**Background**

Primary schools and science museums want a wooden solar-powered car kit that children from eight years build in one lesson. It should show how sunlight becomes motion, and still run on a dull day. We are a maker of educational kits with our own woodworking, laser and assembly shop. Regular suppliers do plastics moulding, turned and milled parts, sheet metal, castings, wire and fastener work, die cutting, electrical components and printing.

**Goals**

- Run at 0.6 m/s or more on a smooth, level floor.
- Work at 2.4 V nominal and draw no more than 0.15 W at steady speed.
- Run for two hours without sun. One hour of full sun should return at least one hour of running, with no separate charger.
- Keep the drive in view and the energy store within reach of a hand.
- Be built within 90 minutes without wet glue, solder or screws. Scissors are allowed, and a teacher may help where force or heat is needed.

**Constraints**

- Volume: 50,000 kits a year.
- Built size: at most 130 mm long, 100 mm wide and 105 mm high.
- Mass ready to run: at most 160 g.
- Handling loads: 50 N down, spread over the part that carries the energy store; 20 N down on the middle of the solar panel; 5 N on the on/off control.
- Environment: dry indoor floors, dry heated rooms, damp summer air, and sunny windowsills up to 60 °C.
- Toy safety: EN 71-1 and EN IEC 62115, with no splinters or sharp ends within reach.
- Cost: at most €6 for the packed kit leaving the factory, including everything needed to run.

---

## What a 160 g car asks of its motor

At the mass limit the car weighs 1.57 N. I assume friction of 0.3 for 2 mm steel axles in wood and a rolling coefficient of 0.02 on 30 mm wheels. The drag at the axle is then 0.3 × 1.57 × 1 + 0.02 × 1.57 × 15 = 0.94 mN·m.

A stock size 300 motor at 2.4 V runs free at 2,760 rpm, and stalls at 1.26 mN·m and 0.2 A. Its free current works out near 0.026 A. These figures settle the drive, and the running current settles the energy store.

| Choice | Option | Outcome |
|---|---|---|
| Drive | Wheels on the motor shaft | 0.94 of 1.26 mN·m draws about 0.16 A, or 0.37 W: over the limit |
| | Belt | Its standing tension would pull on the motor's mounting all the time |
| | **One spur stage, 50:12** | About 0.25 mN·m at the motor, 0.06 A, 0.145 W |
| Store | Capacitor | Two hours at 0.06 A is 432 C; with 1.2 V of usable drop that needs 360 F |
| | Two AAA NiMH cells, 800 mAh | 0.15 A from the panel is 0.19 C, which needs a charge timer |
| | **Two AA NiMH cells, 1600 mAh** | 0.09 C needs no timer |
| Frame | One plywood plate | Needs separate axle bearings |
| | **Two rails, a crossbar and a short deck** | The rails are the bearings |
| Panel | Flat on the frame | Hides the drive and the cells |
| | **On one central mast** | Leaves about 50 mm above the battery holder for a hand, 37 mm where the disc's rim reaches over it |

With the stage at 90 % efficiency, speed is 2,760 × (1 − 0.25/1.26) / 4.17 = 531 rpm, or 0.83 m/s.

## A gear caught between the motor and the floor

The 24.4 mm motor can lies beside the driven axle. At 15.6 mm centres it clears the axle by 15.6 − 12.2 − 1 = 2.4 mm. A 40-tooth gear would bring the centres in by 2.5 mm, and the two would touch. A larger gear loses floor clearance: the 50-tooth gear is 26 mm across its tips, which leaves 2 mm under it.

The builder sets the mesh by hand, so the teeth must forgive errors. They are slim and deep. The tips meet the roots at 15.35 mm centres, 0.25 mm closer than nominal. A 0.08 mm paper strip between the teeth sets the gap while the crossbar is pressed onto its tape. No notch or stop has to be accurate.

The wheels allow the driven axle 1 mm of travel each way. The gear is 1.5 mm thick and the pinion 5 mm long, so the gear's full width stays in mesh.

## Axles that run in wood

Cost decides the bearings. Bushes would add 200,000 pieces a year, so plain 2 mm wire runs in 2.2 mm holes through 10 mm pine. The holes are 85 mm apart and drilled in one jig.

Wheels and gear are pressed on plain wire. Wire of 2 ±0.015 mm in bores of 1.94 ±0.032 mm is 0.013 to 0.107 mm tight before plating. At stall the axle carries 1.26 × 4.17 × 0.9 = 4.7 mN·m. I estimate that the loosest wheel still holds 6 mN·m after relaxing at 60 °C; this needs a test. The gear passes the whole torque through a seat of only 3.2 mm, whose hold has still to be worked out. The wire bottoms in the wheels' blind bores, so its 85 mm length sets the side play and its ends are covered.

## A mast that goes in without glue

The mast is a 5.5 mm dowel with 4.9 mm tenons for 4.8 mm holes. Slits let the tenons spring, and conical shoulders stop in countersinks. The top ends 0.1 mm below the disc's upper face, so the panel rests on its tape alone.

Seats only as deep as a 4 mm deck and a 3 mm disc would be damaged at an estimated 3 to 4 N sideways on the panel of a car held down, or 4 to 5 N down on the panel's end. So a block under the deck and a 12 mm disc make both seats 12 mm deep. The slits end 4.5 mm from the tips, and the 4.7 mm necks behind them are solid. With 10 N sideways on the panel, the lower neck sees 10 N × 65.5 mm / 10.2 mm³ = 64 MPa, against about 100 MPa for maple, and presses on its hole with 6 × 655 / (4.7 × 8²) = 13 MPa, against 20 or more for plywood pressed edgewise. With 10 N down on the panel's end, 50 mm out, it is 49 MPa. Block and disc hang below the faces they thicken, so the car grows no taller.

## Materials and processes at 50,000 kits

| Piece | Material | Process and what it asks |
|---|---|---|
| Rail, crossbar | Pine | Sawn from one 10 mm strip, barrel-sanded; the rails are drilled |
| Deck | Plywood | Sawn from strip; an 8 mm block glued under it in the woodworking shop; mast hole drilled and reamed through both |
| Mast | Maple | Dowel sawn, ends turned in a collet, slit in one set-up |
| Panel disc | Plywood | Cut from 12 mm board with a hole saw, edges sanded; pilot hole reamed to fit |
| Tape pads, three sizes | Foam | Die-cut from double-sided tape |
| Axle | Bolt steel 23MnB4 | Cropped and pointed in a header, nickel-plated |
| Wheel | PP | Injection-moulded; tread steps down both ways from the parting line |
| Spur gear | Acetal | Injection-moulded; teeth and bore in one mould half |
| Pinion | PA6 | As the gear, with a tighter bore because nylon swells |

Motor, switch, battery holder, cells, panel, cable ties and heat-shrink tube are bought. The motor, holder and panel are ordered with their leads fitted, so the builder solders nothing.

## One circuit without a board

The cells and the 5.5 V, 0.15 A panel are in parallel. Their red leads meet on the switch's inner tab, and a thinner red lead runs from the outer tab under the crossbar to the motor. The three black leads are twisted together in a shrink sleeve. Stripped ends wind through the switch's eyes. One tie holds the slack to the mast. The switch is rated 1 A against 0.2 A at stall.

## Building and reopening it

1. Press the gear on its axle, fit the rails over it and slide in the second axle.
2. Tape down the deck and press on the wheels.
3. Press the pinion on the motor; tape and tie the motor to the crossbar.
4. Close the teeth on paper and stick the crossbar down.
5. Add the switch, battery holder, mast, disc and panel.
6. Join and tie the leads, then fit the cells.

The cells lift out by hand. Taped joints need new pads once opened.

## Check against the brief

The closed pack of heat-proof cells and the thermal switch asked for below are not yet in the model that follows, and both hold up its release.

| Target | Verdict |
|---|---|
| 130 × 100 × 105 mm | Met as modelled: 117 × 88 × 92 mm; 90 mm wide with the axles slid opposite ways |
| 160 g | Met by estimate as modelled: 143 g. To be checked again with the closed pack and thermal switch, which have 17 g between them |
| 0.6 m/s | To be tested; 0.83 m/s calculated at 160 g |
| 2.4 V, 0.15 W | Voltage met; power to be tested, 0.145 W calculated with little margin |
| Two hours without sun | Met by calculation: 1.6 Ah / 0.06 A is over 26 h |
| Sun for running, hour for hour | To be tested; 0.15 A at about 70 % charge efficiency gives 0.105 Ah against 0.06 |
| Drive in view, store in reach | Met: the gear stands 8 mm above the rails and 15 mm past the panel's end; a child's hand, some 25 mm thick, has 37 to 50 mm above the holder |
| 90 minutes, no wet glue, solder or screws | Joints met; time to be tested |
| 50 N on the deck | To be tested at the wheels' spokes. Deck: 50 × 55/4 / 120 = 5.7 MPa, against 20 or more for plywood. Free axle: 20.4 N × 8.1 mm / 0.785 mm³ = 211 MPa, against a yield of 300 or more for drawn wire |
| 20 N on the panel's middle | To be tested: 20 N / 4.8 mm² = 4.2 MPa under the mast's shoulders, ignoring its grip, could dent soft plywood. If it does, deck and disc must be of birch plywood or the shoulders wider |
| 5 N on the switch | Met: 0.3 MPa in the crossbar, where dry pine bears over 50 |
| 60 °C, dry and damp air | Missed for the cells: NiMH cells are generally not to be charged above about 45 °C, so they must come out on a hot windowsill. A thermal switch on the cells must cut the panel's red lead before 45 °C, and cells that may rest at 60 °C have to be found, of 1500 mAh or more so that the panel's 0.15 A stays within 0.1 C. To be tested: press fits, mast and tape |
| EN 71-1, EN IEC 62115 | Missed as modelled, for the loose, unfused cells described below. The rest is to be tested, with the mast of a car held down among it |
| €6 | Not costed: suppliers' prices must be asked for and added up before release. Wooden bearings, tape joints, shared pine strip and stock electrical units serve it; the mast's deep seats, the closed pack and thermal switch add to it |

The trade-offs I accept, except the mast's splinters, which stay open, and the electrical protection, which must change before release:

- **Mast.** If the car is held down, I estimate that the mast bears 10 N on the panel, sideways or down on its end. A harder push can still break it, and broken wood can splinter in a child's hand: this needs a test, and if it splinters, the mast must be sleeved or become a tough plastic rod. Pushed sideways, a free car tips first, at 1.40 × 39.3/90 = 0.6 N.
- **Uneven loads.** The full 50 N over one free wheel would give about 516 MPa and could bend the axle.
- **Traction.** The cells sit near the free axle, so the driven wheels carry only about a third of the weight. Hard PP may slip before the motor stalls.
- **Pressing.** Wheels need an estimated 135 N, which is a teacher's job.
- **Electrical protection.** There is no fuse, and only the instructions keep dry cells out. Dry cells on charge can burst and a short can burn, so the loose cells must give way to a closed NiMH pack with a keyed plug and a built-in resettable fuse. It will cost more, and its fuse must carry the 0.2 A of a stall. In the dark the panel draws up to 1 mA, so the cells come out for storage.
- **Panel use.** The cells hold the panel near 2.4 V, so over half its rated power is unused.

design.py (build123d, millimetres) builds the pieces and their assembly, and ends with product, the parts list, where each made piece names the folder of its shop programs. Its other words: bodies: what moves as one, the first standing still; joins: how the copies of a body hold; joints: a tree, each at 0 in the pose drawn; flexible: thin and springy; stops: copies that meet at the end of a range; couples: gears, screws, belts and cables; rolls: how it runs on the floor; springs: their two ends; cables: drawn only; order: each copy with the way it comes from, and how far; show: about six seconds of the product at work; along: threaded on before the wire is fixed; in_place: wound, tied or threaded where it sits; yearly: how many are made in a year; spec: the ratings, loads, sizes and flows of such a product; drives: what moves each axis; tolerances: datums, sizes and fits that matter, by piece. Part 1 of 2:

FILE: design.py
"""Wooden solar kit car: a taped pine frame, one driven axle, a panel on a mast and two AA cells."""
from functools import cache
from math import acos, atan2, cos, degrees, pi, radians, sin, sqrt, tan

from build123d import *


# Frame: x runs toward the motor end, y toward the switch
STICK = 10  # square pine strip of rails and crossbar
STICK_R = 0.8  # sanded edges
FRAME_W = 65  # over the rails; also the crossbar's length
RAIL_L = 104
WHEELBASE = 85
AXLE_HOLE = 2.2
LEAD_IN = 0.3  # chamfer of bores and shaft ends
DECK_L, DECK_W, DECK_T = 50, 66, 4
BLOCK_W, BLOCK_T = 14, 8  # glued under the deck in the shop, to deepen the mast's seat
MAST_D, MAST_L = 5.5, 76.4
MAST_INSET = 7.5  # from the deck's front edge
DISC_D, DISC_T = 28, 12  # pushed on the mast under the panel

# The mast's ends are turned to tenons, whose conical shoulders stop in the countersinks of deck and disc.
# Each is slit, so it springs: it goes in with about 45 N, and still grips when the wood has dried by 5 %.
MAST_HOLE, TENON_D, TENON_GRIP = 4.8, 4.9, 2.3
FOOT_TENON_L, TOP_TENON_L = 12.5, 11.9  # the top ends inside the disc, so the panel lies on its tape alone
NECK_D, NECK_RAMP = 4.7, 0.3  # behind the slit the neck is solid and takes the bending; it is clear of the hole even in damp air
SLIT_W, SLIT_DEPTH = 1, 4.5

# Double-sided foam tape
TAPE_T, TAPE_R = 0.5, 0.5
SQUARE_PAD, BAR_PAD_OUT = (10, 10), 0.8  # these pads fill the crossing of bar and rail, and peep out at the front
SHORT_PAD, LONG_PAD = (8, 12), (9, 45)
PANEL_PAD_Y = 7.5
MOTOR_BED = 0.2  # the tie draws the can this far into its pad on the crossbar

# Axles and wheels
AXLE_D, AXLE_TOL, AXLE_L = 2, 0.015, 85
PRESS_BORE, BORE_TOL = 1.94, 0.032  # wheels and gear, tight on the plain axles at both limits
PINION_BORE = 1.92  # tighter, since nylon swells in damp air
WHEEL_D, WHEEL_W = 30, 9.5
TREAD_FROM, TREAD_TO, TREAD_ROWS, TREAD_BLOCKS = 1.2, 8.4, 6, 72
TREAD_STEP, TREAD_DRAFT = 0.2, 1.5  # the rows step down from the crown, so that the mould opens
NOTCH_W, NOTCH_DEPTH = 0.5, 0.15
RIM_BORE, RIM_TAPER = 26.8, 0.1
WHEEL_GRIP, WHEEL_GUIDE_D = 6, 2.2  # length of the press seat, and the clear bore before it
SIDEWALL_D, SIDEWALL_H = 26.2, 9  # its inner edge
SIDE_RIB_W, SIDE_RIB_H, SIDE_RIB_INSET, SIDE_RIB_SLANT = 0.5, 0.2, 0.1, 25
FACE_D, FACE_T = 24.8, 1.5
FACE_GROOVE, FACE_BEVEL = 0.3, 0.2  # depth of the rings round the face and the hub cap; slope of the outer one's flanks
CAP_D, CAP_RING_D = 3.4, 4.6
SPOKES, SPOKE_W = 6, 2.7
WINDOW_IN, WINDOW_OUT, WINDOW_R, WINDOW_OUT_R = 5.4, 10.6, 0.8, 1.2
STUD_HOLE, STUD_CIRCLE = 1.1, 8
BOSS_D, BOSS_ROOT_D = 4.4, 5.2
BOSS_OUT = 1  # past the rim, toward the rail
RIB_T, RIB_HIGH, RIB_LOW, RIB_REACH = 0.8, 6.5, 0.5, 6.5
DRAFT, ROOT_R = 1, 0.4  # of the mouldings' walls and inside corners

# Spur stage, 50 : 12. The mesh is set by hand, so the teeth are slim and deep: they run at centres from 15.35 to 15.95.
MODULE, PRESSURE_ANGLE = 0.5, 20
GEAR_TEETH, PINION_TEETH = 50, 12
PINION_SHIFT, PINION_DEDENDUM, GEAR_DEDENDUM = 0.4, 1.7, 1.9  # in modules
GEAR_THINNING, PINION_THINNING, TOOTH_ROOT_R = 0.25, 0.04, 0.15
CENTRES = 15.6  # with the car on its wheels the backlash is 0.17; the contact ratio is 1.4 or more wherever the axle lies in its holes
GEAR_T, GEAR_HUB_D, GEAR_HUB_H = 1.5, 5.2, 2
PINION_L = 5
GEAR_Y, PINION_Y = 3.5, 1.5

EDGE_R = 0.4  # small rounded edges of the bought units

# Motor, size 300: z along the shaft, the front face at 0
CAN_D, CAN_L, CAN_T, CAN_R = 24.4, 12.3, 0.6, 1
CUP_D, FRONT_CUP_H, REAR_CUP_H = 6, 1.2, 1.5
SHAFT_D, SHAFT_OUT = 2, 10.5
BUSH_L, BUSH_PLAY = 1.4, 0.04
CRIMPS, CRIMP_W, CRIMP_H, CRIMP_ANGLE = 4, 1.8, 0.4, 42
LEAD_NOTCH_W, LEAD_NOTCH_H = 5, 3.4
LEAD_ANGLE = 70  # turns brushes and notch from -y toward the crossbar
COVER_WINDOW_L, COVER_WINDOW_W, COVER_WINDOW_AT = 7.5, 3.2, 7.2
COVER_STUD_D, COVER_STUD_X, COVER_STUD_Y = 2, 5.7, 6.3
STUD_HEAD_D, STUD_HEAD_H, STUD_DIMPLE_D = 2.6, 0.25, 0.8
COVER_KEY_L, COVER_KEY_W = 4.2, 2  # the brush base's pads in the windows
CUP_STEP_D, CUP_STEP_H = 7.2, 0.5  # at the foot of the rear cup
COVER_HOLE_D, COVER_HOLE_AT, COVER_HOLE_ANGLE = 1.6, 6.5, 23
COVER_SLIT_W, COVER_SLIT_AT, COVER_SLIT_ANGLE = 0.7, 4.1, 66
MAGNET_BORE, MAGNET_L, MAGNET_Z = 18.4, 6.5, -1
POLES, CORE_D, CORE_L, CORE_Z = 3, 17.8, 3.5, -2.5
CORE_HUB_D, TOOTH_W, SHOE_T, SLOT_W = 5, 2.4, 1.3, 2
COIL_T, COIL_FROM, COIL_TO = 1.5, 2.8, 6.8
COMMUTATOR_D, SEGMENT_T, SEGMENT_GAP, SEGMENT_L, SEGMENT_Z = 3.6, 0.25, 0.5, 2.6, -8
WASHER_D = 4
END_PLAY = 0.1
BASE_T, BASE_BORE, POST_L, POST_H, POST_AT = 1, 10, 3, 2, 7
BRUSH_T, BRUSH_W, BRUSH_TIP, BRUSH_END = 0.15, 1.4, 1.5, 10.5
BRUSH_PRELOAD, BRUSH_INSET = 0.04, 0.4
MOTOR_Y = -4.3  # of the front face
MOTOR_ROLL = 18  # the can as it is tied on

# Latching push switch: x across, y along, the underside at 0
SWITCH_W, SWITCH_L, SWITCH_H, SWITCH_SEAM, SWITCH_R = 12, 17.5, 6.3, 3.2, 0.9
SWITCH_GROOVE_D, SWITCH_GROOVE_PITCH = 1.5, 9.5
COLLAR_D, COLLAR_H = 8.8, 1.2
BUTTON_D, BUTTON_R, BUTTON_TOP, BUTTON_TRAVEL = 5.6, 0.7, 10.3, 2
TAB_W, TAB_T, TAB_STEP, TAB_EYE_W, TAB_EYE_L, TAB_HOLE = 2.6, 0.3, 1.2, 4, 5, 2
SWITCH_FLOOR, CHAMBER_D, CHAMBER_TOP, SWITCH_PLAY = 1, 7.4, 5.6, 0.1
LUGS, LUG_W, LUG_H = 4, 1.2, 1
BUTTON_BORE, RATCHET_TOP, RATCHET_CAP = 4.6, 7.6, 0.6
CONTACT_D, CONTACT_T, CONTACT_FLANGE_D, CONTACT_IN = 3.4, 0.2, 6.4, 2
RETURN_D, RETURN_WIRE, RETURN_TURNS = 2.4, 0.3, 6
SWITCH_Y = 17

# Battery box for two IEC R6 (AA) cells: x across the cells, y along them, the leads at -y
CELL_D, CELL_L, CELL_R, PIP_D, PIP_H = 14.3, 50.3, 0.8, 5.1, 1.2
CELL_CAP_D, CELL_CAP_SINK = 11, 0.3
BOX_W, BOX_L, BOX_H, BOX_WALL, BOX_FLOOR, BOX_R = 32, 57, 14.5, 1.5, 1.2, 2.5
CELL_PITCH, CELL_Z, BAY_D = 15, 7.8, 14.6
LIP_OVER = 0.7  # the side walls curl in over the cells
FINGER_NOTCH_L, FINGER_NOTCH_Z, FINGER_NOTCH_R = 16.5, 8.5, 1
BOX_GATE_D, BOX_GATE_Y, BOX_GATE_Z = 1, 15, 6  # the gate's mark in the rear wall
LIP_SLIT_W, LIP_SLIT_Z = 2.7, 8
DIVIDER_T, DIVIDER_L, DIVIDER_H = 0.5, 7, 13
RECESS_D, RECESS_DEPTH = 7.5, 0.7
EXIT_W, EXIT_H = 5, 3
LINK_SLIT_W, LINK_SLIT_H, HOOK_D = 1, 8.5, 1
EYELET_D, EYELET_BORE, EYELET_HEAD_D, EYELET_HEAD_H, EYELET_ROLL_D, EYELET_ROLL_H = 2.2, 1.6, 5, 0.3, 3.4, 0.6
TAG_T, TAG_W, TAG_X, TAG_Z = 0.3, 1.6, 1.3, 1.8
LINK_W = 0.6  # joins the cells in series at the far end
SPRING_WIRE, SPRING_BASE_D, SPRING_TIP_D, SPRING_TURNS, SPRING_PRELOAD = 0.6, 8.5, 4, 3, 0.3  # drawn squeezed; free, it is some 4 longer
BOX_X, BOX_Y = -34.5, 1

# Solar panel: eleven strips in series under poured epoxy
PANEL_L, PANEL_W, BOARD_T, RESIN_T, RESIN_EDGE = 100, 60, 1.2, 1.5, 3
STRIPS, STRIP_PITCH, STRIP_W, STRIP_L, STRIP_T = 11, 8.5, 7.5, 54, 0.3
FINGERS, FINGER_PITCH, FINGER_W, FINGER_L = 5, 1.4, 0.25, 51
RIBBON_W, FOIL_T = 2, 0.1
BUS_COVER_W = 3.2
PAD_D, PAD_H, PAD_X, PAD_Y = 4, 1.4, 22, 5

# Cable ties, sleeve and leads
TIE_W, TIE_T = 2.5, 1
TIE_HEAD_L, TIE_HEAD_W, TIE_HEAD_H = 5, 4.7, 3.6
MAST_TIE_Z, MAST_TIE_BORE, BUNDLE_ANGLE = 41.5, 7.6, -48
SLEEVE_L, SLEEVE_W, SLEEVE_H, SLEEVE_T = 15, 5.2, 3.6, 0.3
SLEEVE_ROOT, SLEEVE_WAY = (-5.2, 4.4, 35), (0.15, 0.85, -0.5)
LOOP_R, LOOP_Z, LOOP_ANGLE = 4.2, 54.5, -30  # the battery leads' slack above the tie
LEAD_D, MOTOR_LEAD_D, MOTOR_LEAD_STRAIGHT = 1.3, 0.8, 2.2
BARE_D, BARE_TURNS = 0.4, 2  # the leads' stripped ends, wound through the eyes of the switch's tabs
TIE_SLOTS, TIE_SLOT_ANGLE = 6, 23  # leads side by side under the mast's tie
LOOP_PLUS_AT, LOOP_MINUS_AT = 4.9, 3.5  # from the mast's axis
SLEEVE_PLACES = {"battery": (0.4, 0.75), "panel": (-1.1, 0), "motor": (0.6, -0.8)}

# The ways of the leads, from the mast's foot on the deck
BATTERY_PLUS_WAY = [(-24, -30.5, 1.2), (-18.5, -31.3, 0.7), (-10.3, -29.3, 0.8), (-3, -19, 3), (0.9, -10.5, 6), (1.3, -5, 10.5)]
BATTERY_MINUS_WAY = [(-22, -32.8, 2.8), (-16.5, -35, 2.6), (-8, -30.8, 2.3), (-1.5, -23, 3.5), (1.2, -14, 6.5), (0, -6.4, 11)]
LOOP_PLUS_LEGS = [(2.1, -4.4, 23), (4.9, 0.3, 22.5)]
LOOP_MINUS_LEGS = [(0.1, -3.9, 23), (4.2, 1.5, 22.5)]
BATTERY_TO_SWITCH = [(5.1, -0.8, 11), (8.6, -2.6, 6.7), (13.2, -4.6, 6), (18, -4.8, 7.2), (21.7, -1.8, 7.9)]
PANEL_PLUS_WAY = [(24.5, 2, 57), (28, -1.5, 50.5), (25.5, -3, 43), (17, -1.5, 35), (10, -1, 28), (4.7, -1.7, 21.5)]
PANEL_TO_SWITCH = [(5, -3.1, 11), (8.2, -4.4, 6.7), (13.2, -6.1, 5.9), (18.5, -6.2, 7.1), (23, -2.4, 7.9)]
PANEL_MINUS_WAY = [(21, -4, 54), (15.5, -3, 41), (11, -3.8, 33.5), (6.3, -4, 27), (2.7, -3.4, 21)]
PANEL_TO_SLEEVE = [(2.8, -2.4, 12), (3.8, 0.6, 10.2)]
MOTOR_PLUS_WAY = [(22.8, 33, 7.4), (21, 34.8, 5.8), (17.5, 33.8, 4), (14, 30.5, 2.5), (10.5, 26, -0.5), (9.5, 20.5, -3.8),
                  (13, 15, -7.5), (18, 9.5, -9.5), (20.5, 2, -8.5), (20.8, -6, -7.5), (21.6, -11, -7.4), (24.3, -13.5, -8), (28.3, -13.8, -8.9)]
MOTOR_MINUS_WAY = [(26.7, -13.8, -6.2), (23, -13.7, -6.2), (19, -12.4, -6.4), (16.5, -7.5, -6.6), (14, -3.8, -5.7), (9.9, -3.2, -3.2), (7.9, -3.2, 1),
                   (5.1, -2.4, 4), (4.5, 0.2, 8)]

# Places that follow from the sizes
AXLE_X, AXLE_Z = WHEELBASE / 2, WHEEL_D / 2
RAIL_Y = (FRAME_W - STICK) / 2
RAIL_TOP = AXLE_Z + STICK / 2
DECK_X, DECK_Z = (DECK_L - RAIL_L) / 2, RAIL_TOP + TAPE_T
DECK_TOP = DECK_Z + DECK_T
BAR_Z, BAR_TOP = DECK_Z + STICK / 2, DECK_Z + STICK
MAST_OFFSET = DECK_L / 2 - MAST_INSET
MAST_X, MAST_Z = DECK_X + MAST_OFFSET, DECK_TOP - FOOT_TENON_L
DISC_TOP = MAST_Z + MAST_L - TOP_TENON_L + DISC_T
PANEL_Z, BOX_Z, SWITCH_Z = DISC_TOP + TAPE_T, DECK_TOP + TAPE_T, BAR_TOP + TAPE_T
WEB_Z = WHEEL_W - FACE_T  # back of the wheel's face, and the floor of its bore
CROWN_Z = (TREAD_FROM + TREAD_TO) / 2
WHEEL_Y = AXLE_L / 2 - WEB_Z
RATIO = GEAR_TEETH / PINION_TEETH
MOTOR_Z = BAR_Z  # centred on the crossbar, where the tie is shortest and pulls neither up nor down
MOTOR_X = AXLE_X - sqrt(CENTRES**2 - (MOTOR_Z - AXLE_Z) ** 2)
BAR_X = MOTOR_X - CAN_D / 2 - (TAPE_T - MOTOR_BED) - STICK / 2
MOTOR_TIE_Y = MOTOR_Y - CAN_L / 2
MESH_ANGLE = degrees(atan2(MOTOR_Z - AXLE_Z, AXLE_X - MOTOR_X))
CAN_BORE, BUSH_D = CAN_D - 2 * CAN_T, CUP_D - 2 * CAN_T
COVER_IN = CAN_T - CAN_L  # inner face of the motor's cover
REAR_BUSH_Z = COVER_IN - REAR_CUP_H
BRUSH_Y, BRUSH_Z = COMMUTATOR_D / 2 - BRUSH_PRELOAD, SEGMENT_Z - SEGMENT_L + BRUSH_INSET
FLANGE_Z = SWITCH_FLOOR + TAB_T + BUTTON_TRAVEL  # the contact cup meets the tabs at full travel
BUTTON_Z = CHAMBER_TOP - LUG_H
CONTACT_TOP = RATCHET_TOP - RATCHET_CAP
TAB_EYE_Y = SWITCH_L / 2 + TAB_STEP + TAB_EYE_L / 2
TAB_END_Y = TAB_EYE_Y + TAB_EYE_L / 2 - BARE_D  # where a lead's insulation ends
BOX_IN = BOX_L / 2 - BOX_WALL  # inner face of an end wall
CELL_GAP = TAG_T + EYELET_HEAD_H  # from that face to the cell's pip
SPRING_SEAT_D = SPRING_BASE_D + SPRING_WIRE
TAG_L = sqrt((CELL_PITCH / 2 - TAG_X) ** 2 + (CELL_Z - TAG_Z) ** 2)
SPRING_L = 2 * BOX_IN - CELL_GAP - CELL_L - TAG_T + SPRING_PRELOAD

UP = (Align.CENTER, Align.CENTER, Align.MIN)
DOWN = (Align.CENTER, Align.CENTER, Align.MAX)


def polar(radius, angle):
    return radius * cos(radians(angle)), radius * sin(radians(angle))


# ---------------------------------------------------------------- wood


def make_rail():
    with BuildPart() as rail:
        with BuildSketch(Plane.YZ):
            RectangleRounded(STICK, STICK, STICK_R)
        extrude(amount=RAIL_L / 2, both=True)
        for side in (Plane.XZ, -Plane.XZ):
            with Locations(side.offset(STICK / 2)), GridLocations(WHEELBASE, 0, 2, 1):
                CounterSinkHole(AXLE_HOLE / 2, AXLE_HOLE / 2 + LEAD_IN, counter_sink_angle=90)
    return rail.part


def make_crossbar():
    with BuildPart() as bar:
        with BuildSketch(Plane.XZ):
            RectangleRounded(STICK, STICK, STICK_R)
        extrude(amount=FRAME_W / 2, both=True)
    return bar.part


def make_deck():
    with BuildPart() as deck:
        Box(DECK_L, DECK_W, DECK_T, align=UP)
        with Locations((MAST_OFFSET, 0, 0)):
            Box(BLOCK_W, BLOCK_W, BLOCK_T, align=DOWN)
        with Locations((MAST_OFFSET, 0, DECK_T)):
            CounterSinkHole(MAST_HOLE / 2, MAST_HOLE / 2 + LEAD_IN, counter_sink_angle=90)
    return deck.part


def tenon(length):
    """(radius, distance from the tip) along one end of the mast: lead-in, grip, a neck if there is room, and the shoulder."""
    seat, grip_end = MAST_HOLE / 2 + LEAD_IN, LEAD_IN + TENON_GRIP
    corners = [(TENON_D / 2 - LEAD_IN, 0), (TENON_D / 2, LEAD_IN)]
    if length > grip_end + NECK_RAMP + 2 * LEAD_IN:
        corners += [(TENON_D / 2, grip_end), (NECK_D / 2, grip_end + NECK_RAMP)]
    return corners + [(radius, length + radius - seat) for radius in (corners[-1][0], MAST_D / 2)]


def make_mast():
    with BuildPart() as mast:
        with BuildSketch(Plane.XZ):
            Polygon((0, 0), *tenon(FOOT_TENON_L), *[(radius, MAST_L - z) for radius, z in tenon(TOP_TENON_L)[::-1]], (0, MAST_L), align=None)
        revolve(axis=Axis.Z)
        with Locations((0, 0, 0), (0, 0, MAST_L)):
            Box(2 * MAST_D, SLIT_W, 2 * SLIT_DEPTH, mode=Mode.SUBTRACT)
    return mast.part


def make_panel_disc():
    with BuildPart() as disc:
        Cylinder(DISC_D / 2, DISC_T, align=UP)
        with Locations((0, 0, DISC_T)):
            CounterSinkHole(MAST_HOLE / 2, MAST_HOLE / 2 + LEAD_IN, counter_sink_angle=90)
    return disc.part


# ---------------------------------------------------------------- tape


def tape(width, length):
    with BuildPart() as pad:
        with BuildSketch():
            RectangleRounded(width, length, TAPE_R)
        extrude(amount=TAPE_T)
    return pad.part


def make_square_tape_pad():
    return tape(*SQUARE_PAD)


def make_short_tape_pad():
    return tape(*SHORT_PAD)


def make_long_tape_pad():
    return tape(*LONG_PAD)


# ---------------------------------------------------------------- running gear


def make_axle():
    with BuildPart() as axle:
        Cylinder(AXLE_D / 2, AXLE_L)
        chamfer(axle.edges().filter_by(GeomType.CIRCLE), LEAD_IN)
    return axle.part


def tread_rows(side):
    """(radius, z) of both edges of each row of blocks, from the crown toward the face (side 1) or the back (side -1)."""
    width = (TREAD_TO - TREAD_FROM) / TREAD_ROWS
    return [[(WHEEL_D / 2 - k * TREAD_STEP - edge * width * tan(radians(TREAD_DRAFT)), CROWN_Z + side * (k + edge) * width) for edge in (0, 1)]
            for k in range(TREAD_ROWS // 2)]


@cache
def make_wheel():
    """An open-backed cup: the rim's back edge lies on z = 0, the spoked face at WHEEL_W."""
    lean, shoulder = tan(radians(DRAFT)), WHEEL_D / 2 - TREAD_ROWS / 2 * TREAD_STEP
    rows = [row[::-1] for row in tread_rows(-1)[::-1]] + tread_rows(1)
    tread = list(dict.fromkeys(edge for row in rows for edge in row))
    with BuildPart() as wheel:
        with BuildSketch(Plane.XZ):  # rim, tread, side wall, groove and face
            Polygon((RIM_BORE / 2, 0), (shoulder - RIM_TAPER, 0), (shoulder, TREAD_FROM), *tread, (shoulder, TREAD_TO), (SIDEWALL_D / 2, SIDEWALL_H),
                    (SIDEWALL_D / 2 - FACE_BEVEL, SIDEWALL_H - FACE_GROOVE), (FACE_D / 2 + FACE_BEVEL, SIDEWALL_H - FACE_GROOVE), (FACE_D / 2, WHEEL_W),
                    (0, WHEEL_W), (0, WEB_Z), (RIM_BORE / 2 - WEB_Z * lean, WEB_Z), align=None)
        revolve(axis=Axis.Z)
        with Locations((0, 0, -BOSS_OUT)):
            Cone(BOSS_D / 2, BOSS_ROOT_D / 2, WEB_Z + BOSS_OUT, align=UP)
        fillet(wheel.edges().filter_by(GeomType.CIRCLE).filter_by_position(Axis.Z, WEB_Z - 0.01, WEB_Z + 0.01), ROOT_R)
        with BuildPart(mode=Mode.PRIVATE) as rib:  # a gusset on the boss behind each spoke
            for radius, high in (((BOSS_D - RIB_T) / 2, RIB_HIGH), (RIB_REACH, RIB_LOW)):
                with BuildSketch(Plane.YZ.offset(radius)):
                    Polygon((-RIB_T / 2 - high * lean, WEB_Z), (-RIB_T / 2, WEB_Z - high), (RIB_T / 2, WEB_Z - high), (RIB_T / 2 + high * lean, WEB_Z), align=None)
            loft(ruled=True)
        with PolarLocations(0, SPOKES):
            add(rib.part)
        with BuildSketch(Plane.XY.offset(WEB_Z)) as windows:
            Circle(WINDOW_OUT)
            RegularPolygon(WINDOW_IN, SPOKES, major_radius=False, mode=Mode.SUBTRACT)
            with PolarLocations(WINDOW_OUT / 2, SPOKES):
                Rectangle(WINDOW_OUT + 1, SPOKE_W, mode=Mode.SUBTRACT)
            fillet(windows.vertices().filter_by(lambda corner: Vector(corner).length > WINDOW_OUT - WINDOW_R), WINDOW_OUT_R)
            fillet(windows.vertices().filter_by(lambda corner: Vector(corner).length < WINDOW_IN + WINDOW_R), WINDOW_R)
            with PolarLocations(STUD_CIRCLE / 2, SPOKES, 180 / SPOKES):
                Circle(STUD_HOLE / 2)
        extrude(amount=FACE_T, mode=Mode.SUBTRACT)
        with BuildSketch(Plane.XY.offset(WHEEL_W)):
            Circle(CAP_RING_D / 2)
            Circle(CAP_D / 2, mode=Mode.SUBTRACT)
        extrude(amount=-FACE_GROOVE, mode=Mode.SUBTRACT)
        with BuildSketch(Plane.XZ):  # blind bore: a chamfer, a clear guide, then the seat that grips
            Polygon((0, -BOSS_OUT), (WHEEL_GUIDE_D / 2 + LEAD_IN, -BOSS_OUT), (WHEEL_GUIDE_D / 2, LEAD_IN - BOSS_OUT),
                    (WHEEL_GUIDE_D / 2, WEB_Z - WHEEL_GRIP - LEAD_IN / 2), (PRESS_BORE / 2, WEB_Z - WHEEL_GRIP),
                    (PRESS_BORE / 2, WEB_Z), (0, WEB_Z), align=None)
        revolve(axis=Axis.Z, mode=Mode.SUBTRACT)
        with BuildPart(mode=Mode.PRIVATE) as side_rib:
            inner, outer = SIDEWALL_D / 2 + SIDE_RIB_INSET, shoulder - SIDE_RIB_INSET
            with BuildSketch(Location((inner, 0, 0), (0, 0, SIDE_RIB_SLANT)) * Plane.XZ):
                Polygon((0, TREAD_TO), (outer - inner, TREAD_TO), (outer - inner, TREAD_TO + SIDE_RIB_H), (0, SIDEWALL_H + SIDE_RIB_H / 2), align=None)
            extrude(amount=SIDE_RIB_W / 2, both=True, dir=(0, 1, 0))
        with PolarLocations(0, TREAD_BLOCKS, 90 / TREAD_BLOCKS):
            add(side_rib.part)
        with BuildPart(mode=Mode.PRIVATE) as notches:  # one vee in each row, staggered by half a block
            for k, ((r0, z0), (r1, z1)) in enumerate(rows):
                place = Rotation(0, 0, (k % 2 + 0.5) * 180 / TREAD_BLOCKS)
                with BuildSketch(place * Location((r0, 0, z0))):
                    Polygon((-NOTCH_DEPTH, 0), (NOTCH_DEPTH, -NOTCH_W), (NOTCH_DEPTH, NOTCH_W), align=None)
                way = (place * Location((r1 - r0, 0, z1 - z0))).position
                extrude(amount=way.length, dir=way)
        with PolarLocations(0, TREAD_BLOCKS):
            add(notches.part, mode=Mode.SUBTRACT)
    return wheel.part


def spur_outline(teeth, dedendum, thinning, shift=0):
    """Involute teeth, the first one on +x; each flank is an arc through three points of the involute."""
    alpha, pitch_r = radians(PRESSURE_ANGLE), MODULE * teeth / 2
    base, tip, root = pitch_r * cos(alpha), pitch_r + MODULE * (1 + shift), pitch_r - MODULE * (dedendum - shift)
    thick = MODULE * (pi / 2 + 2 * shift * tan(alpha)) - thinning
    start = max(base, root)
    radii = (start, (2 * start + tip) / 3, tip)
    halves = [degrees(thick / (2 * pitch_r) + tan(alpha) - alpha - tan(acos(base / r)) + acos(base / r)) for r in radii]
    with BuildSketch() as outline:
        with BuildLine():
            for k in range(teeth):
                a = k * 360 / teeth
                for side in (-1, 1):
                    ThreePointArc(*[polar(r, a + side * half) for r, half in zip(radii, halves)])
                    if start > root:
                        Line(polar(root, a + side * halves[0]), polar(start, a + side * halves[0]))
                RadiusArc(polar(tip, a - halves[2]), polar(tip, a + halves[2]), -tip)
                RadiusArc(polar(root, a + halves[0]), polar(root, a + 360 / teeth - halves[0]), -root)
        make_face()
        fillet(outline.vertices().group_by(lambda corner: round(Vector(corner).length, 3))[0], TOOTH_ROOT_R)
    return outline.sketch


@cache
def make_spur_gear():
    outline = spur_outline(GEAR_TEETH, GEAR_DEDENDUM, GEAR_THINNING)
    with BuildPart() as gear:
        extrude(outline, GEAR_T, dir=(0, 0, 1))
        with Locations((0, 0, GEAR_T)):
            Cone(GEAR_HUB_D / 2, GEAR_HUB_D / 2 - GEAR_HUB_H * tan(radians(DRAFT)), GEAR_HUB_H, align=UP)
        fillet(gear.faces().filter_by(Plane.XY).sort_by(Axis.Z)[1].inner_wires()[0].edges(), ROOT_R)
        with Locations((0, 0, GEAR_T + GEAR_HUB_H)):
            CounterSinkHole(PRESS_BORE / 2, PRESS_BORE / 2 + LEAD_IN, counter_sink_angle=90)
    return gear.part


@cache
def make_pinion():
    outline = spur_outline(PINION_TEETH, PINION_DEDENDUM, PINION_THINNING, PINION_SHIFT)
    with BuildPart() as pinion:
        extrude(outline, PINION_L, dir=(0, 0, 1))
        with Locations(Rotation(180, 0, 0)):
            CounterSinkHole(PINION_BORE / 2, PINION_BORE / 2 + LEAD_IN, counter_sink_angle=90)
    return pinion.part


# ---------------------------------------------------------------- motor (bought)


def tube(outer, inner, length):
    with BuildPart() as ring:
        with BuildSketch():
            Circle(outer / 2)
            Circle(inner / 2, mode=Mode.SUBTRACT)
        extrude(amount=length)
    return ring.part


def make_motor_can():
    with BuildPart() as can:
        Cylinder(CAN_D / 2, CAN_L, align=DOWN)
        fillet(can.edges().sort_by(Axis.Z)[-1], CAN_R)
        Cylinder(CUP_D / 2, FRONT_CUP_H, align=UP)
        fillet(can.edges().sort_by(Axis.Z)[-1], CAN_T / 2)
        with Locations((0, 0, -CAN_T)):
            Cylinder(CAN_BORE / 2, CAN_L, align=DOWN, mode=Mode.SUBTRACT)
        Hole(BUSH_D / 2)
        with Locations((0, 0, -CAN_L)):
            with PolarLocations(CAN_D / 2, CRIMPS, -CRIMP_ANGLE):  # where the rim is staked over the cover
                Box(CAN_T, CRIMP_W, CRIMP_H, align=UP, mode=Mode.SUBTRACT)
            with Locations(Rotation(0, 0, LEAD_ANGLE)), Locations((0, -CAN_D / 2)):
                Box(LEAD_NOTCH_W, 4 * CAN_T, LEAD_NOTCH_H, align=UP, mode=Mode.SUBTRACT)
    return can.part


def cover_layout():
    """Windows and stud holes that the motor's cover and brush base share."""
    with BuildSketch() as layout:
        with GridLocations(0, 2 * COVER_WINDOW_AT, 1, 2):
            SlotOverall(COVER_WINDOW_L, COVER_WINDOW_W)
        with GridLocations(2 * COVER_STUD_X, 2 * COVER_STUD_Y, 2, 2):
            Circle(COVER_STUD_D / 2)
    return layout.sketch


def make_motor_cover():
    layout = cover_layout()
    with BuildPart() as cover:
        Cylinder(CAN_BORE / 2, CAN_T, align=UP)
        Cylinder(CUP_D / 2, REAR_CUP_H, align=DOWN)
        fillet(cover.edges().sort_by(Axis.Z)[0], CAN_R - EDGE_R / 2)
        Cone(CUP_D / 2, CUP_STEP_D / 2, CUP_STEP_H, align=DOWN)
        with Locations((0, 0, CAN_T)):
            Hole(BUSH_D / 2, REAR_CUP_H)
        extrude(layout, CAN_T, mode=Mode.SUBTRACT)
        with BuildSketch():
            with PolarLocations(COVER_HOLE_AT, 2, -COVER_HOLE_ANGLE):
                Circle(COVER_HOLE_D / 2)
            for middle in (90, 270):
                with BuildLine(mode=Mode.PRIVATE) as arc:
                    CenterArc((0, 0), COVER_SLIT_AT, middle - COVER_SLIT_ANGLE / 2, COVER_SLIT_ANGLE)
                SlotArc(arc.wire(), COVER_SLIT_W)
        extrude(amount=CAN_T, mode=Mode.SUBTRACT)
    return cover.part


def make_motor_brush_base():
    layout = cover_layout()
    with BuildPart() as base:
        Cylinder(CAN_BORE / 2, BASE_T, align=UP)
        Hole(BASE_BORE / 2)
        extrude(layout, -CAN_T / 3)
        with BuildSketch(), GridLocations(0, 2 * COVER_WINDOW_AT, 1, 2):
            RectangleRounded(COVER_KEY_L, COVER_KEY_W, EDGE_R)
        extrude(amount=-CAN_T)
        with GridLocations(2 * COVER_STUD_X, 2 * COVER_STUD_Y, 2, 2):  # staked studs, with the punch's dimple
            Cylinder(COVER_STUD_D / 2, CAN_T, align=DOWN)
            with Locations((0, 0, -CAN_T)):
                Cone(COVER_STUD_D / 2, STUD_HEAD_D / 2, STUD_HEAD_H, align=DOWN)
                Cylinder(STUD_DIMPLE_D / 2, STUD_HEAD_H, align=DOWN, mode=Mode.SUBTRACT)
        with Locations(Rotation(0, 0, LEAD_ANGLE)), Locations((0, -POST_AT, BASE_T)):  # the brushes lie on this post's flanks
            Box(2 * BRUSH_Y, POST_L, POST_H, align=UP)
    return base.part


def make_motor_brush():
    with BuildPart() as brush:
        Box(BRUSH_T, BRUSH_END + BRUSH_TIP, BRUSH_W, align=(Align.CENTER, Align.MIN, Align.MIN))
    return brush.part


def make_motor_magnet():
    return tube(CAN_BORE, MAGNET_BORE, MAGNET_L)


def make_motor_bush():
    return tube(BUSH_D, SHAFT_D + BUSH_PLAY, BUSH_L)


def make_motor_shaft():
    with BuildPart() as shaft:
        with Locations((0, 0, SHAFT_OUT)):
            Cylinder(SHAFT_D / 2, SHAFT_OUT - REAR_BUSH_Z - END_PLAY, align=DOWN)
        chamfer(shaft.edges().filter_by(GeomType.CIRCLE), LEAD_IN)
    return shaft.part


def make_motor_thrust_collar():
    return tube(WASHER_D, SHAFT_D, -CORE_Z - CAN_T - END_PLAY)


def make_motor_core():
    with BuildPart() as core:
        with BuildSketch():
            Circle(CORE_D / 2)
            Circle(CORE_D / 2 - SHOE_T, mode=Mode.SUBTRACT)
            with PolarLocations(CORE_D / 2, POLES, 180 / POLES):
                Rectangle(4 * SHOE_T, SLOT_W, mode=Mode.SUBTRACT)
            with PolarLocations((CORE_D - SHOE_T) / 4, POLES):
                Rectangle((CORE_D - SHOE_T) / 2, TOOTH_W)
            Circle(CORE_HUB_D / 2)
            Circle(SHAFT_D / 2, mode=Mode.SUBTRACT)
        extrude(amount=CORE_L / 2, both=True)
    return core.part


def make_motor_coil():
    with BuildPart() as coil:
        with BuildSketch(Plane.YZ.offset(COIL_FROM)):
            RectangleRounded(TOOTH_W + 2 * COIL_T, CORE_L + 2 * COIL_T, COIL_T)
            Rectangle(TOOTH_W, CORE_L, mode=Mode.SUBTRACT)
        extrude(amount=COIL_TO - COIL_FROM)
    return coil.part


def make_motor_commutator_hub():
    with BuildPart() as hub:
        with Locations((0, 0, CORE_Z - CORE_L)):
            Cylinder(WASHER_D / 2, CORE_Z - CORE_L - SEGMENT_Z, align=DOWN)
            Cylinder(COMMUTATOR_D / 2 - SEGMENT_T, CORE_Z - CORE_L - REAR_BUSH_Z - BUSH_L - END_PLAY, align=DOWN)
            Hole(SHAFT_D / 2)
    return hub.part


def make_motor_commutator_segment():
    with BuildPart() as segment:
        with BuildSketch(Plane.XZ), Locations((COMMUTATOR_D / 2, SEGMENT_Z)):
            Rectangle(SEGMENT_T, SEGMENT_L, align=Align.MAX)
        revolve(axis=Axis.Z, revolution_arc=360 / POLES - degrees(2 * SEGMENT_GAP / COMMUTATOR_D))
    return segment.part


# ---------------------------------------------------------------- switch (bought)


def switch_outline():
    with BuildSketch() as outline:
        RectangleRounded(SWITCH_W, SWITCH_L, SWITCH_R)
        with GridLocations(SWITCH_W, SWITCH_GROOVE_PITCH, 2, 2):
            Circle(SWITCH_GROOVE_D / 2, mode=Mode.SUBTRACT)
    return outline.sketch


def make_switch_base():
    outline = switch_outline()
    with BuildPart() as base:
        extrude(outline, SWITCH_SEAM)
        chamfer(base.edges().group_by(Axis.Z)[-1], SWITCH_PLAY)
        with Locations((0, 0, SWITCH_FLOOR)):
            Cylinder(CHAMBER_D / 2, SWITCH_SEAM, align=UP, mode=Mode.SUBTRACT)
            Box(TAB_W, CHAMBER_D + 2 * TAB_T, SWITCH_SEAM, align=UP, mode=Mode.SUBTRACT)
        with Locations((0, 0, SWITCH_SEAM - TAB_T)):
            Box(TAB_W, SWITCH_L, TAB_T, align=UP, mode=Mode.SUBTRACT)
    return base.part


def make_switch_cover():
    outline = switch_outline()
    with BuildPart() as cover:
        extrude(Plane.XY.offset(SWITCH_SEAM) * outline, SWITCH_H - SWITCH_SEAM)
        fillet(cover.edges().group_by(Axis.Z)[-1], EDGE_R)
        with Locations((0, 0, SWITCH_H)):
            Cylinder(COLLAR_D / 2, COLLAR_H, align=UP)
        fillet(cover.edges().sort_by(Axis.Z)[-1], EDGE_R)
        Hole(BUTTON_D / 2 + SWITCH_PLAY)
        with BuildSketch(Plane.XY.offset(SWITCH_SEAM)):  # splines for the lugs of button and ratchet
            Circle(CONTACT_FLANGE_D / 2 + SWITCH_PLAY)
            with PolarLocations(0, LUGS // 2, 45, 180):
                Rectangle(CHAMBER_D, LUG_W + 2 * SWITCH_PLAY)
        extrude(amount=CHAMBER_TOP - SWITCH_SEAM, mode=Mode.SUBTRACT)
    return cover.part


def lugged(diameter):
    with BuildSketch() as ring:
        Circle(diameter / 2)
        with PolarLocations(0, LUGS // 2, 45, 180):
            Rectangle(CHAMBER_D - 3 * SWITCH_PLAY, LUG_W)
    return ring.sketch


def make_switch_button():
    lugs = lugged(BUTTON_D)
    with BuildPart() as button:
        Cylinder(BUTTON_D / 2, BUTTON_TOP - BUTTON_Z, align=UP)
        fillet(button.edges().sort_by(Axis.Z)[-1], BUTTON_R)
        extrude(lugs, LUG_H)
        Cylinder(BUTTON_BORE / 2, RATCHET_TOP - BUTTON_Z, align=UP, mode=Mode.SUBTRACT)
    return button.part


def make_switch_ratchet():
    """The sleeve that steps round at each push and keeps the cup down; its ramps are left plain"""
    foot, lugs = FLANGE_Z + CONTACT_T, lugged(BUTTON_D)
    with BuildPart() as ratchet:
        extrude(lugs, BUTTON_Z - foot)
        Cylinder(BUTTON_BORE / 2 - SWITCH_PLAY / 2, RATCHET_TOP - foot, align=UP)
        Cylinder(CONTACT_D / 2, CONTACT_TOP - foot, align=UP, mode=Mode.SUBTRACT)
    return ratchet.part


def make_switch_contact_cup():
    with BuildPart() as cup:
        Cylinder(CONTACT_FLANGE_D / 2, CONTACT_T, align=UP)
        Cylinder(CONTACT_D / 2, CONTACT_TOP - FLANGE_Z, align=UP)
        Cylinder(CONTACT_D / 2 - CONTACT_T, CONTACT_TOP - FLANGE_Z - CONTACT_T, align=UP, mode=Mode.SUBTRACT)
    return cup.part


def coil_spring(wire, base, tip, length, turns):
    """A helix of wire between z = 0 and length; base and tip are its mean diameters."""
    rise = length - wire
    with BuildPart() as spring:
        with BuildLine():
            path = Helix(rise / turns, rise, base / 2, (0, 0, wire / 2), cone_angle=degrees(atan2(tip - base, 2 * rise)))
        with BuildSketch(Plane(path @ 0, z_dir=path % 0)):
            Circle(wire / 2)
        sweep(is_frenet=True)
    return spring.part


def make_switch_spring():
    return coil_spring(RETURN_WIRE, RETURN_D, RETURN_D, CONTACT_TOP - CONTACT_T - SWITCH_FLOOR, RETURN_TURNS)


def make_switch_tab():
    """One strip from the contact on the chamber's floor, out through the seam and down to its eye."""
    wall, knee, seam = CHAMBER_D / 2, SWITCH_L / 2 + TAB_STEP, SWITCH_SEAM - TAB_T
    with BuildPart() as tab:
        with BuildSketch(Plane.YZ):
            Polygon((CONTACT_IN, SWITCH_FLOOR), (wall + TAB_T, SWITCH_FLOOR), (wall + TAB_T, seam), (knee - 2 * TAB_T, seam), (knee - TAB_T, 0), (knee + TAB_T, 0),
                    (knee + TAB_T, TAB_T), (knee, TAB_T), (knee - TAB_T, SWITCH_SEAM), (wall, SWITCH_SEAM), (wall, SWITCH_FLOOR + TAB_T),
                    (CONTACT_IN, SWITCH_FLOOR + TAB_T), align=None)
        extrude(amount=TAB_W / 2, both=True)
        with BuildSketch(), Locations((0, TAB_EYE_Y)):
            RectangleRounded(TAB_EYE_W, TAB_EYE_L, 1)
            Circle(TAB_HOLE / 2, mode=Mode.SUBTRACT)
        extrude(amount=TAB_T)
    return tab.part


# ---------------------------------------------------------------- battery box and cells (bought)


def make_battery_tray():
    with BuildPart() as tray:
        with BuildSketch(Plane.XZ):  # floor, and side walls that curl over the cells
            Rectangle(BOX_W, CELL_Z, align=(Align.CENTER, Align.MIN))
            with Locations((0, CELL_Z)):
                with GridLocations(CELL_PITCH, 0, 2, 1):
                    Circle((BOX_W - CELL_PITCH) / 2)
                    Circle(BAY_D / 2, mode=Mode.SUBTRACT)
                Rectangle(CELL_PITCH + CELL_D - 2 * LIP_OVER, BOX_H * 2, align=(Align.CENTER, Align.MIN), mode=Mode.SUBTRACT)
            with Locations((0, BOX_FLOOR)):
                Rectangle(CELL_PITCH, BOX_H, align=(Align.CENTER, Align.MIN), mode=Mode.SUBTRACT)
            Rectangle(BOX_W, BOX_H, align=(Align.CENTER, Align.MIN), mode=Mode.INTERSECT)
        extrude(amount=BOX_IN, both=True)
        with BuildSketch(Plane.YZ), Locations((0, FINGER_NOTCH_Z)):
            RectangleRounded(FINGER_NOTCH_L, BOX_H, FINGER_NOTCH_R, align=(Align.CENTER, Align.MIN))
        extrude(amount=BOX_W, both=True, mode=Mode.SUBTRACT)
        with Locations(Location((-BOX_W / 2, BOX_GATE_Y, BOX_GATE_Z), (0, -90, 0))):
            Hole(BOX_GATE_D / 2, EDGE_R)
        with Locations((0, 0, LIP_SLIT_Z)), GridLocations(0, 2 * BOX_IN - LIP_SLIT_W, 1, 2):
            Box(BOX_W, LIP_SLIT_W, BOX_H, align=UP, mode=Mode.SUBTRACT)
        with BuildPart(mode=Mode.PRIVATE) as end:
            with BuildSketch(Plane.XZ.offset(BOX_IN)) as wall:
                Rectangle(BOX_W, BOX_H, align=(Align.CENTER, Align.MIN))
                fillet(wall.vertices().group_by(Axis.Y)[-1], BOX_R)
            extrude(amount=BOX_WALL)
            fillet(end.edges().group_by(Axis.Y)[0].filter_by(lambda edge: edge.center().Z > 1), BOX_WALL / 2)
            with Locations(Plane.XZ.offset(BOX_L / 2)), Locations((0, CELL_Z)), GridLocations(CELL_PITCH, 0, 2, 1):
                CounterBoreHole(EYELET_D / 2, RECESS_D / 2, RECESS_DEPTH)
            with Locations((0, DIVIDER_L / 2 - BOX_IN, BOX_FLOOR)):
                Box(DIVIDER_T, DIVIDER_L, DIVIDER_H - BOX_FLOOR, align=UP)
        with PolarLocations(0, 2):
            add(end.part)
        with Locations((0, -BOX_L / 2)):  # the leads' way out
            Box(EXIT_W, 2 * (BOX_WALL + 1), EXIT_H, align=UP, mode=Mode.SUBTRACT)
        with Locations((0, BOX_L / 2, CELL_Z)):  # the link passes the divider here
            Box(LINK_SLIT_W, 2 * (BOX_WALL + 2 * TAG_T), LINK_SLIT_H, mode=Mode.SUBTRACT)
        with Locations(Location((-CELL_PITCH / 2, BOX_IN, CELL_Z), (-90, 0, 0))):  # a boss for the link's hook, in place of an eyelet
            Cone(EYELET_HEAD_D / 2, EYELET_D / 2, BOX_WALL - TAG_T, align=UP)
            Cylinder(HOOK_D / 2, BOX_WALL, align=UP, mode=Mode.SUBTRACT)
    return tray.part


def make_battery_eyelet():
    """z = 0 is the end wall's inner face, +z points at the cell."""
    grip = BOX_WALL - RECESS_DEPTH
    with BuildPart() as eyelet:
        with Locations((0, 0, -grip)):
            Cylinder(EYELET_ROLL_D / 2, EYELET_ROLL_H, align=DOWN)
            fillet(eyelet.edges().sort_by(Axis.Z)[0], EDGE_R)
            Cylinder(EYELET_D / 2, grip + TAG_T, align=UP)
        with Locations((0, 0, TAG_T)):
            Cylinder(EYELET_HEAD_D / 2, EYELET_HEAD_H, align=UP)
        Hole(EYELET_BORE / 2)
    return eyelet.part


def make_battery_lead_tag():
    with BuildPart() as tag:
        with BuildSketch():
            Circle(SPRING_SEAT_D / 2)
            SlotCenterPoint((TAG_L / 2, 0), (TAG_L, 0), TAG_W)
            Circle(EYELET_D / 2, mode=Mode.SUBTRACT)
        extrude(amount=TAG_T)
    return tag.part


def make_battery_link():
    """From the far spring to the other cell's plus eyelet."""
    with BuildPart() as link:
        with BuildSketch():
            Circle(SPRING_SEAT_D / 2)
            Rectangle(CELL_PITCH, LINK_W, align=(Align.MIN, Align.CENTER))
            with Locations((CELL_PITCH, 0)):
                Circle(EYELET_HEAD_D / 2)
                Circle(EYELET_D / 2, mode=Mode.SUBTRACT)
        extrude(amount=TAG_T)
        Cylinder(HOOK_D / 2, BOX_WALL + TAG_T, align=DOWN)
    return link.part


def make_battery_spring():
    return coil_spring(SPRING_WIRE, SPRING_BASE_D, SPRING_TIP_D, SPRING_L, SPRING_TURNS)


def make_cell():
    """The minus end lies on z = 0."""
    with BuildPart() as cell:
        Cylinder(CELL_D / 2, CELL_L - PIP_H, align=UP)
        fillet(cell.edges().filter_by(GeomType.CIRCLE), CELL_R)
        with Locations((0, 0, CELL_L - PIP_H)):
            Hole(CELL_CAP_D / 2, CELL_CAP_SINK)
        with BuildSketch():  # the crimp round the minus plate
            Circle(CELL_CAP_D / 2)
            Circle(CELL_CAP_D / 2 - CELL_R, mode=Mode.SUBTRACT)
        extrude(amount=CELL_CAP_SINK, mode=Mode.SUBTRACT)
        Cylinder(PIP_D / 2, CELL_L, align=UP)
        fillet(cell.edges().sort_by(Axis.Z)[-1], EDGE_R)
    return cell.part


# ---------------------------------------------------------------- solar panel (bought)

STRIP_XS = [(k - (STRIPS - 1) / 2) * STRIP_PITCH for k in range(STRIPS)]
STRING_L = (STRIPS - 1) * STRIP_PITCH + STRIP_W
STRIP_TOP = BOARD_T + RESIN_T - 2 * FOIL_T


def make_panel_board():
    with BuildPart() as board:
        Box(PANEL_L, PANEL_W, BOARD_T, align=UP)
    return board.part


def make_panel_strip():
    with BuildPart() as strip:
        Box(STRIP_W, STRIP_L, STRIP_T, align=UP)
    return strip.part

def make_panel_conductors():
    """Fingers on the strips, and the ribbon that strings them, drawn as one length"""
    with BuildPart() as grid:
        with BuildSketch():
            Rectangle(STRING_L, RIBBON_W)
            with GridLocations(STRIP_PITCH, 0, STRIPS, 1), GridLocations(FINGER_PITCH, 0, FINGERS, 1):
                Rectangle(FINGER_W, FINGER_L)
        extrude(amount=FOIL_T)
    return grid.part


def make_panel_bus_cover():
    with BuildPart() as cover:
        Box(STRING_L, BUS_COVER_W, FOIL_T, align=UP)
    return cover.part


def make_panel_resin():
    """The strips lie flush in the resin; its clear skin over them isn't drawn"""
    with BuildPart() as resin:
        for plane, width, length, mode in ((Plane.YZ, PANEL_W, PANEL_L, Mode.ADD), (Plane.XZ, PANEL_L, PANEL_W, Mode.INTERSECT)):
            with BuildSketch(plane):  # the poured resin rounds off toward the board's edges
                with BuildLine():
                    top = Line((RESIN_EDGE - width / 2, RESIN_T), (width / 2 - RESIN_EDGE, RESIN_T))
                    TangentArc(top @ 1, (width / 2, 0), tangent=(1, 0))
                    TangentArc(top @ 0, (-width / 2, 0), tangent=(-1, 0))
                    Line((-width / 2, 0), (width / 2, 0))
                make_face()
            extrude(amount=length / 2, both=True, mode=mode)
        with Locations((0, 0, RESIN_T)):
            Box(STRING_L, STRIP_L, STRIP_T + 2 * FOIL_T, align=DOWN, mode=Mode.SUBTRACT)
    return resin.part


def make_panel_pad():
    with BuildPart() as pad:
        Cylinder(PAD_D / 2, PAD_H, align=DOWN)
        fillet(pad.edges().sort_by(Axis.Z)[0], 1)
    return pad.part


# ---------------------------------------------------------------- ties and sleeve (bought)


def tie_head():
    """z = 0 lies on the bundle, x runs along the strap; the tail is cut flush."""
    with BuildPart() as head:
        Box(TIE_HEAD_L, TIE_HEAD_W, TIE_HEAD_H, align=UP)
        fillet(head.edges().filter_by(Axis.Z), 2 * EDGE_R)
        with Locations((0, 0, TIE_HEAD_H)):
            Box(2 * TIE_T, TIE_W + 0.5, TIE_HEAD_H - TIE_T, align=DOWN, mode=Mode.SUBTRACT)
            Box(TIE_T, TIE_W, TIE_HEAD_H, align=DOWN)
    return head.part


def make_motor_tie():
    """Drawn tight round the can (on the origin) and the crossbar."""
    bar = Vector(BAR_X - MOTOR_X, BAR_Z - MOTOR_Z)
    reach, corners = CAN_D / 2 - STICK_R, [bar + Vector(-1, side) * (STICK / 2 - STICK_R) for side in (1, -1)]
    normals = [degrees(atan2(c.Y, c.X) - side * acos(reach / c.length)) for c, side in zip(corners, (1, -1))]
    on_can = [Vector(polar(CAN_D / 2, a)) for a in normals]
    on_bar = [c + Vector(polar(STICK_R, a)) for c, a in zip(corners, normals)]
    back = [c - Vector(STICK_R, 0) for c in corners]
    head, under = tie_head(), (2 * on_can[1] + on_bar[1]) / 3
    with BuildSketch() as bundle:
        with BuildLine():
            ThreePointArc(on_can[1], (CAN_D / 2, 0), on_can[0])
            Line(on_can[0], on_bar[0])
            RadiusArc(on_bar[0], back[0], -STICK_R)
            Line(*back)
            RadiusArc(back[1], on_bar[1], -STICK_R)
            Line(on_bar[1], on_can[1])
        make_face()
    with BuildPart() as tie:
        with BuildSketch():
            offset(bundle.sketch, TIE_T)
            add(bundle.sketch, mode=Mode.SUBTRACT)
        extrude(amount=TIE_W / 2, both=True)
        with Locations(Plane(under, x_dir=on_can[1] - on_bar[1], z_dir=polar(1, normals[1]))):  # the head lies underneath
            add(head)
    return tie.part


def make_mast_tie():
    """Round the mast (on the origin) and the leads, which lie on its +x side."""
    head = tie_head()
    with BuildPart() as tie:
        with BuildSketch(), Locations(((MAST_TIE_BORE - MAST_D) / 2, 0)):
            Circle(MAST_TIE_BORE / 2 + TIE_T)
            Circle(MAST_TIE_BORE / 2, mode=Mode.SUBTRACT)
        extrude(amount=TIE_W / 2, both=True)
        with Locations(Plane((-(MAST_D + TIE_T / 2) / 2, 0, 0), x_dir=(0, 1, 0), z_dir=(-1, 0, 0))):
            add(head)
    return tie.part


def make_sleeve():
    with BuildPart() as sleeve:
        with BuildSketch():
            SlotOverall(SLEEVE_W, SLEEVE_H)
            SlotOverall(SLEEVE_W - 2 * SLEEVE_T, SLEEVE_H - 2 * SLEEVE_T, mode=Mode.SUBTRACT)
        extrude(amount=SLEEVE_L)
    return sleeve.part


# ---------------------------------------------------------------- places of the units

TO_FAR, TO_NEAR = Rotation(-90, 0, 0), Rotation(90, 0, 0)  # turn a piece's z to +y or to -y
MOTOR = Location((MOTOR_X, MOTOR_Y, MOTOR_Z)) * TO_FAR * Rotation(0, 0, 180 - MOTOR_ROLL)
BRUSHES = [MOTOR * Rotation(0, 0, LEAD_ANGLE) * Location((side * (BRUSH_Y + BRUSH_T / 2), -BRUSH_END, BRUSH_Z)) for side in (1, -1)]
SWITCH = Location((BAR_X, SWITCH_Y, SWITCH_Z))
BOX = Location((BOX_X, BOX_Y, BOX_Z))
PANEL = Location((MAST_X, 0, PANEL_Z))
SLEEVE = Plane(SLEEVE_ROOT, x_dir=Vector(SLEEVE_WAY).cross(Vector(0.6, 0, -0.8)), z_dir=SLEEVE_WAY).location
NEAR_PLUS, NEAR_MINUS = (BOX * Location((side * CELL_PITCH / 2, -BOX_IN, CELL_Z)) * TO_FAR for side in (-1, 1))
FAR_MINUS, FAR_PLUS = (BOX * Location((side * CELL_PITCH / 2, BOX_IN, CELL_Z)) * TO_NEAR for side in (-1, 1))
CELLS = [pole * Location((0, 0, CELL_GAP + CELL_L), (180, 0, 0)) for pole in (NEAR_PLUS, FAR_PLUS)]
TAG_ANGLE = degrees(atan2(CELL_Z - TAG_Z, CELL_PITCH / 2 - TAG_X))

if __name__ == "__main__":
    rail, axle, wheel = make_rail(), make_axle(), make_wheel()
    square_pad, short_pad, long_pad = make_square_tape_pad(), make_short_tape_pad(), make_long_tape_pad()
    bush, brush, coil, segment = make_motor_bush(), make_motor_brush(), make_motor_coil(), make_motor_commutator_segment()
    tab, eyelet, tag, spring = make_switch_tab(), make_battery_eyelet(), make_battery_lead_tag(), make_battery_spring()
    cell, strip, pad = make_cell(), make_panel_strip(), make_panel_pad()
    assembly = Compound(children=[
        *[Location((0, side * RAIL_Y, AXLE_Z)) * rail for side in (-1, 1)],  # Rail
        Location((BAR_X, 0, BAR_Z)) * make_crossbar(),  # Crossbar-1
        Location((DECK_X, 0, DECK_Z)) * make_deck(),  # Deck-1
        Location((MAST_X, 0, MAST_Z)) * make_mast(),  # Mast-1
        Location((MAST_X, 0, DISC_TOP), (180, 0, 0)) * make_panel_disc(),  # Panel disc-1
        *[Location((BAR_X + BAR_PAD_OUT, side * RAIL_Y, RAIL_TOP)) * square_pad for side in (-1, 1)],  # Square tape pad
        Location((BAR_X, SWITCH_Y, BAR_TOP)) * short_pad,  # Short tape pad-1
        Location((MAST_X, -PANEL_PAD_Y, DISC_TOP), (0, 0, 90)) * short_pad,  # Short tape pad-2
        Location((MAST_X, PANEL_PAD_Y, DISC_TOP), (0, 0, 90)) * short_pad,  # Short tape pad-3
        Location((BAR_X + STICK / 2, MOTOR_TIE_Y, BAR_Z), (0, 90, 0)) * short_pad,  # Short tape pad-4
        Location((DECK_X, -RAIL_Y, RAIL_TOP), (0, 0, 90)) * long_pad,  # Long tape pad-1
        Location((DECK_X, RAIL_Y, RAIL_TOP), (0, 0, 90)) * long_pad,  # Long tape pad-2
        Location((BOX_X - CELL_PITCH / 2, BOX_Y, DECK_TOP)) * long_pad,  # Long tape pad-3
        Location((BOX_X + CELL_PITCH / 2, BOX_Y, DECK_TOP)) * long_pad,  # Long tape pad-4
        *[Location((x, 0, AXLE_Z)) * TO_FAR * axle for x in (AXLE_X, -AXLE_X)],  # Axle
        Location((AXLE_X, -WHEEL_Y, AXLE_Z)) * TO_NEAR * wheel,  # Wheel-1
        Location((AXLE_X, WHEEL_Y, AXLE_Z)) * TO_FAR * Rotation(0, 0, 180 / SPOKES) * wheel,  # Wheel-2
        Location((-AXLE_X, -WHEEL_Y, AXLE_Z)) * TO_NEAR * Rotation(0, 0, 180 / SPOKES) * wheel,  # Wheel-3
        Location((-AXLE_X, WHEEL_Y, AXLE_Z)) * TO_FAR * wheel,  # Wheel-4
        Location((AXLE_X, GEAR_Y, AXLE_Z)) * TO_FAR * Rotation(0, 0, 180 + MESH_ANGLE + 180 / GEAR_TEETH) * make_spur_gear(),  # Spur gear-1
        Location((MOTOR_X, PINION_Y, MOTOR_Z)) * TO_FAR * Rotation(0, 0, MESH_ANGLE) * make_pinion(),  # Pinion-1
        MOTOR * make_motor_can(),  # Motor can-1
        MOTOR * Location((0, 0, -CAN_L)) * make_motor_cover(),  # Motor cover-1
        MOTOR * Location((0, 0, COVER_IN)) * make_motor_brush_base(),  # Motor brush base-1
        *[place * brush for place in BRUSHES],  # Motor brush
        MOTOR * Location((0, 0, MAGNET_Z - MAGNET_L)) * make_motor_magnet(),  # Motor magnet-1
        *[MOTOR * Location((0, 0, z)) * bush for z in (-CAN_T, REAR_BUSH_Z)],  # Motor bush
        MOTOR * make_motor_shaft(),  # Motor shaft-1
        MOTOR * Location((0, 0, CORE_Z)) * make_motor_thrust_collar(),  # Motor thrust collar-1
        MOTOR * Location((0, 0, CORE_Z - CORE_L / 2)) * make_motor_core(),  # Motor core-1
        *[MOTOR * Location((0, 0, CORE_Z - CORE_L / 2), (0, 0, k * 360 / POLES)) * coil for k in range(POLES)],  # Motor coil
        MOTOR * make_motor_commutator_hub(),  # Motor commutator hub-1
        *[MOTOR * Rotation(0, 0, LEAD_ANGLE + (k + 0.75) * 360 / POLES) * segment for k in range(POLES)],  # Motor commutator segment
        SWITCH * make_switch_base(),  # Switch base-1
        SWITCH * make_switch_cover(),  # Switch cover-1
        *[SWITCH * Rotation(0, 0, angle) * tab for angle in (180, 0)],  # Switch tab
        SWITCH * Location((0, 0, SWITCH_FLOOR)) * make_switch_spring(),  # Switch spring-1
        SWITCH * Location((0, 0, FLANGE_Z)) * make_switch_contact_cup(),  # Switch contact cup-1
        SWITCH * Location((0, 0, FLANGE_Z + CONTACT_T)) * make_switch_ratchet(),  # Switch ratchet-1
        SWITCH * Location((0, 0, BUTTON_Z)) * make_switch_button(),  # Switch button-1
        BOX * make_battery_tray(),  # Battery tray-1
        *[pole * eyelet for pole in (NEAR_PLUS, NEAR_MINUS, FAR_PLUS)],  # Battery eyelet
        NEAR_PLUS * Rotation(0, 0, TAG_ANGLE) * tag,  # Battery lead tag-1
        NEAR_MINUS * Rotation(0, 0, 180 - TAG_ANGLE) * tag,  # Battery lead tag-2
        FAR_MINUS * make_battery_link(),  # Battery link-1
        *[pole * Location((0, 0, TAG_T)) * spring for pole in (NEAR_MINUS, FAR_MINUS)],  # Battery spring
        *[place * cell for place in CELLS],  # Cell
        PANEL * make_panel_board(),  # Panel board-1
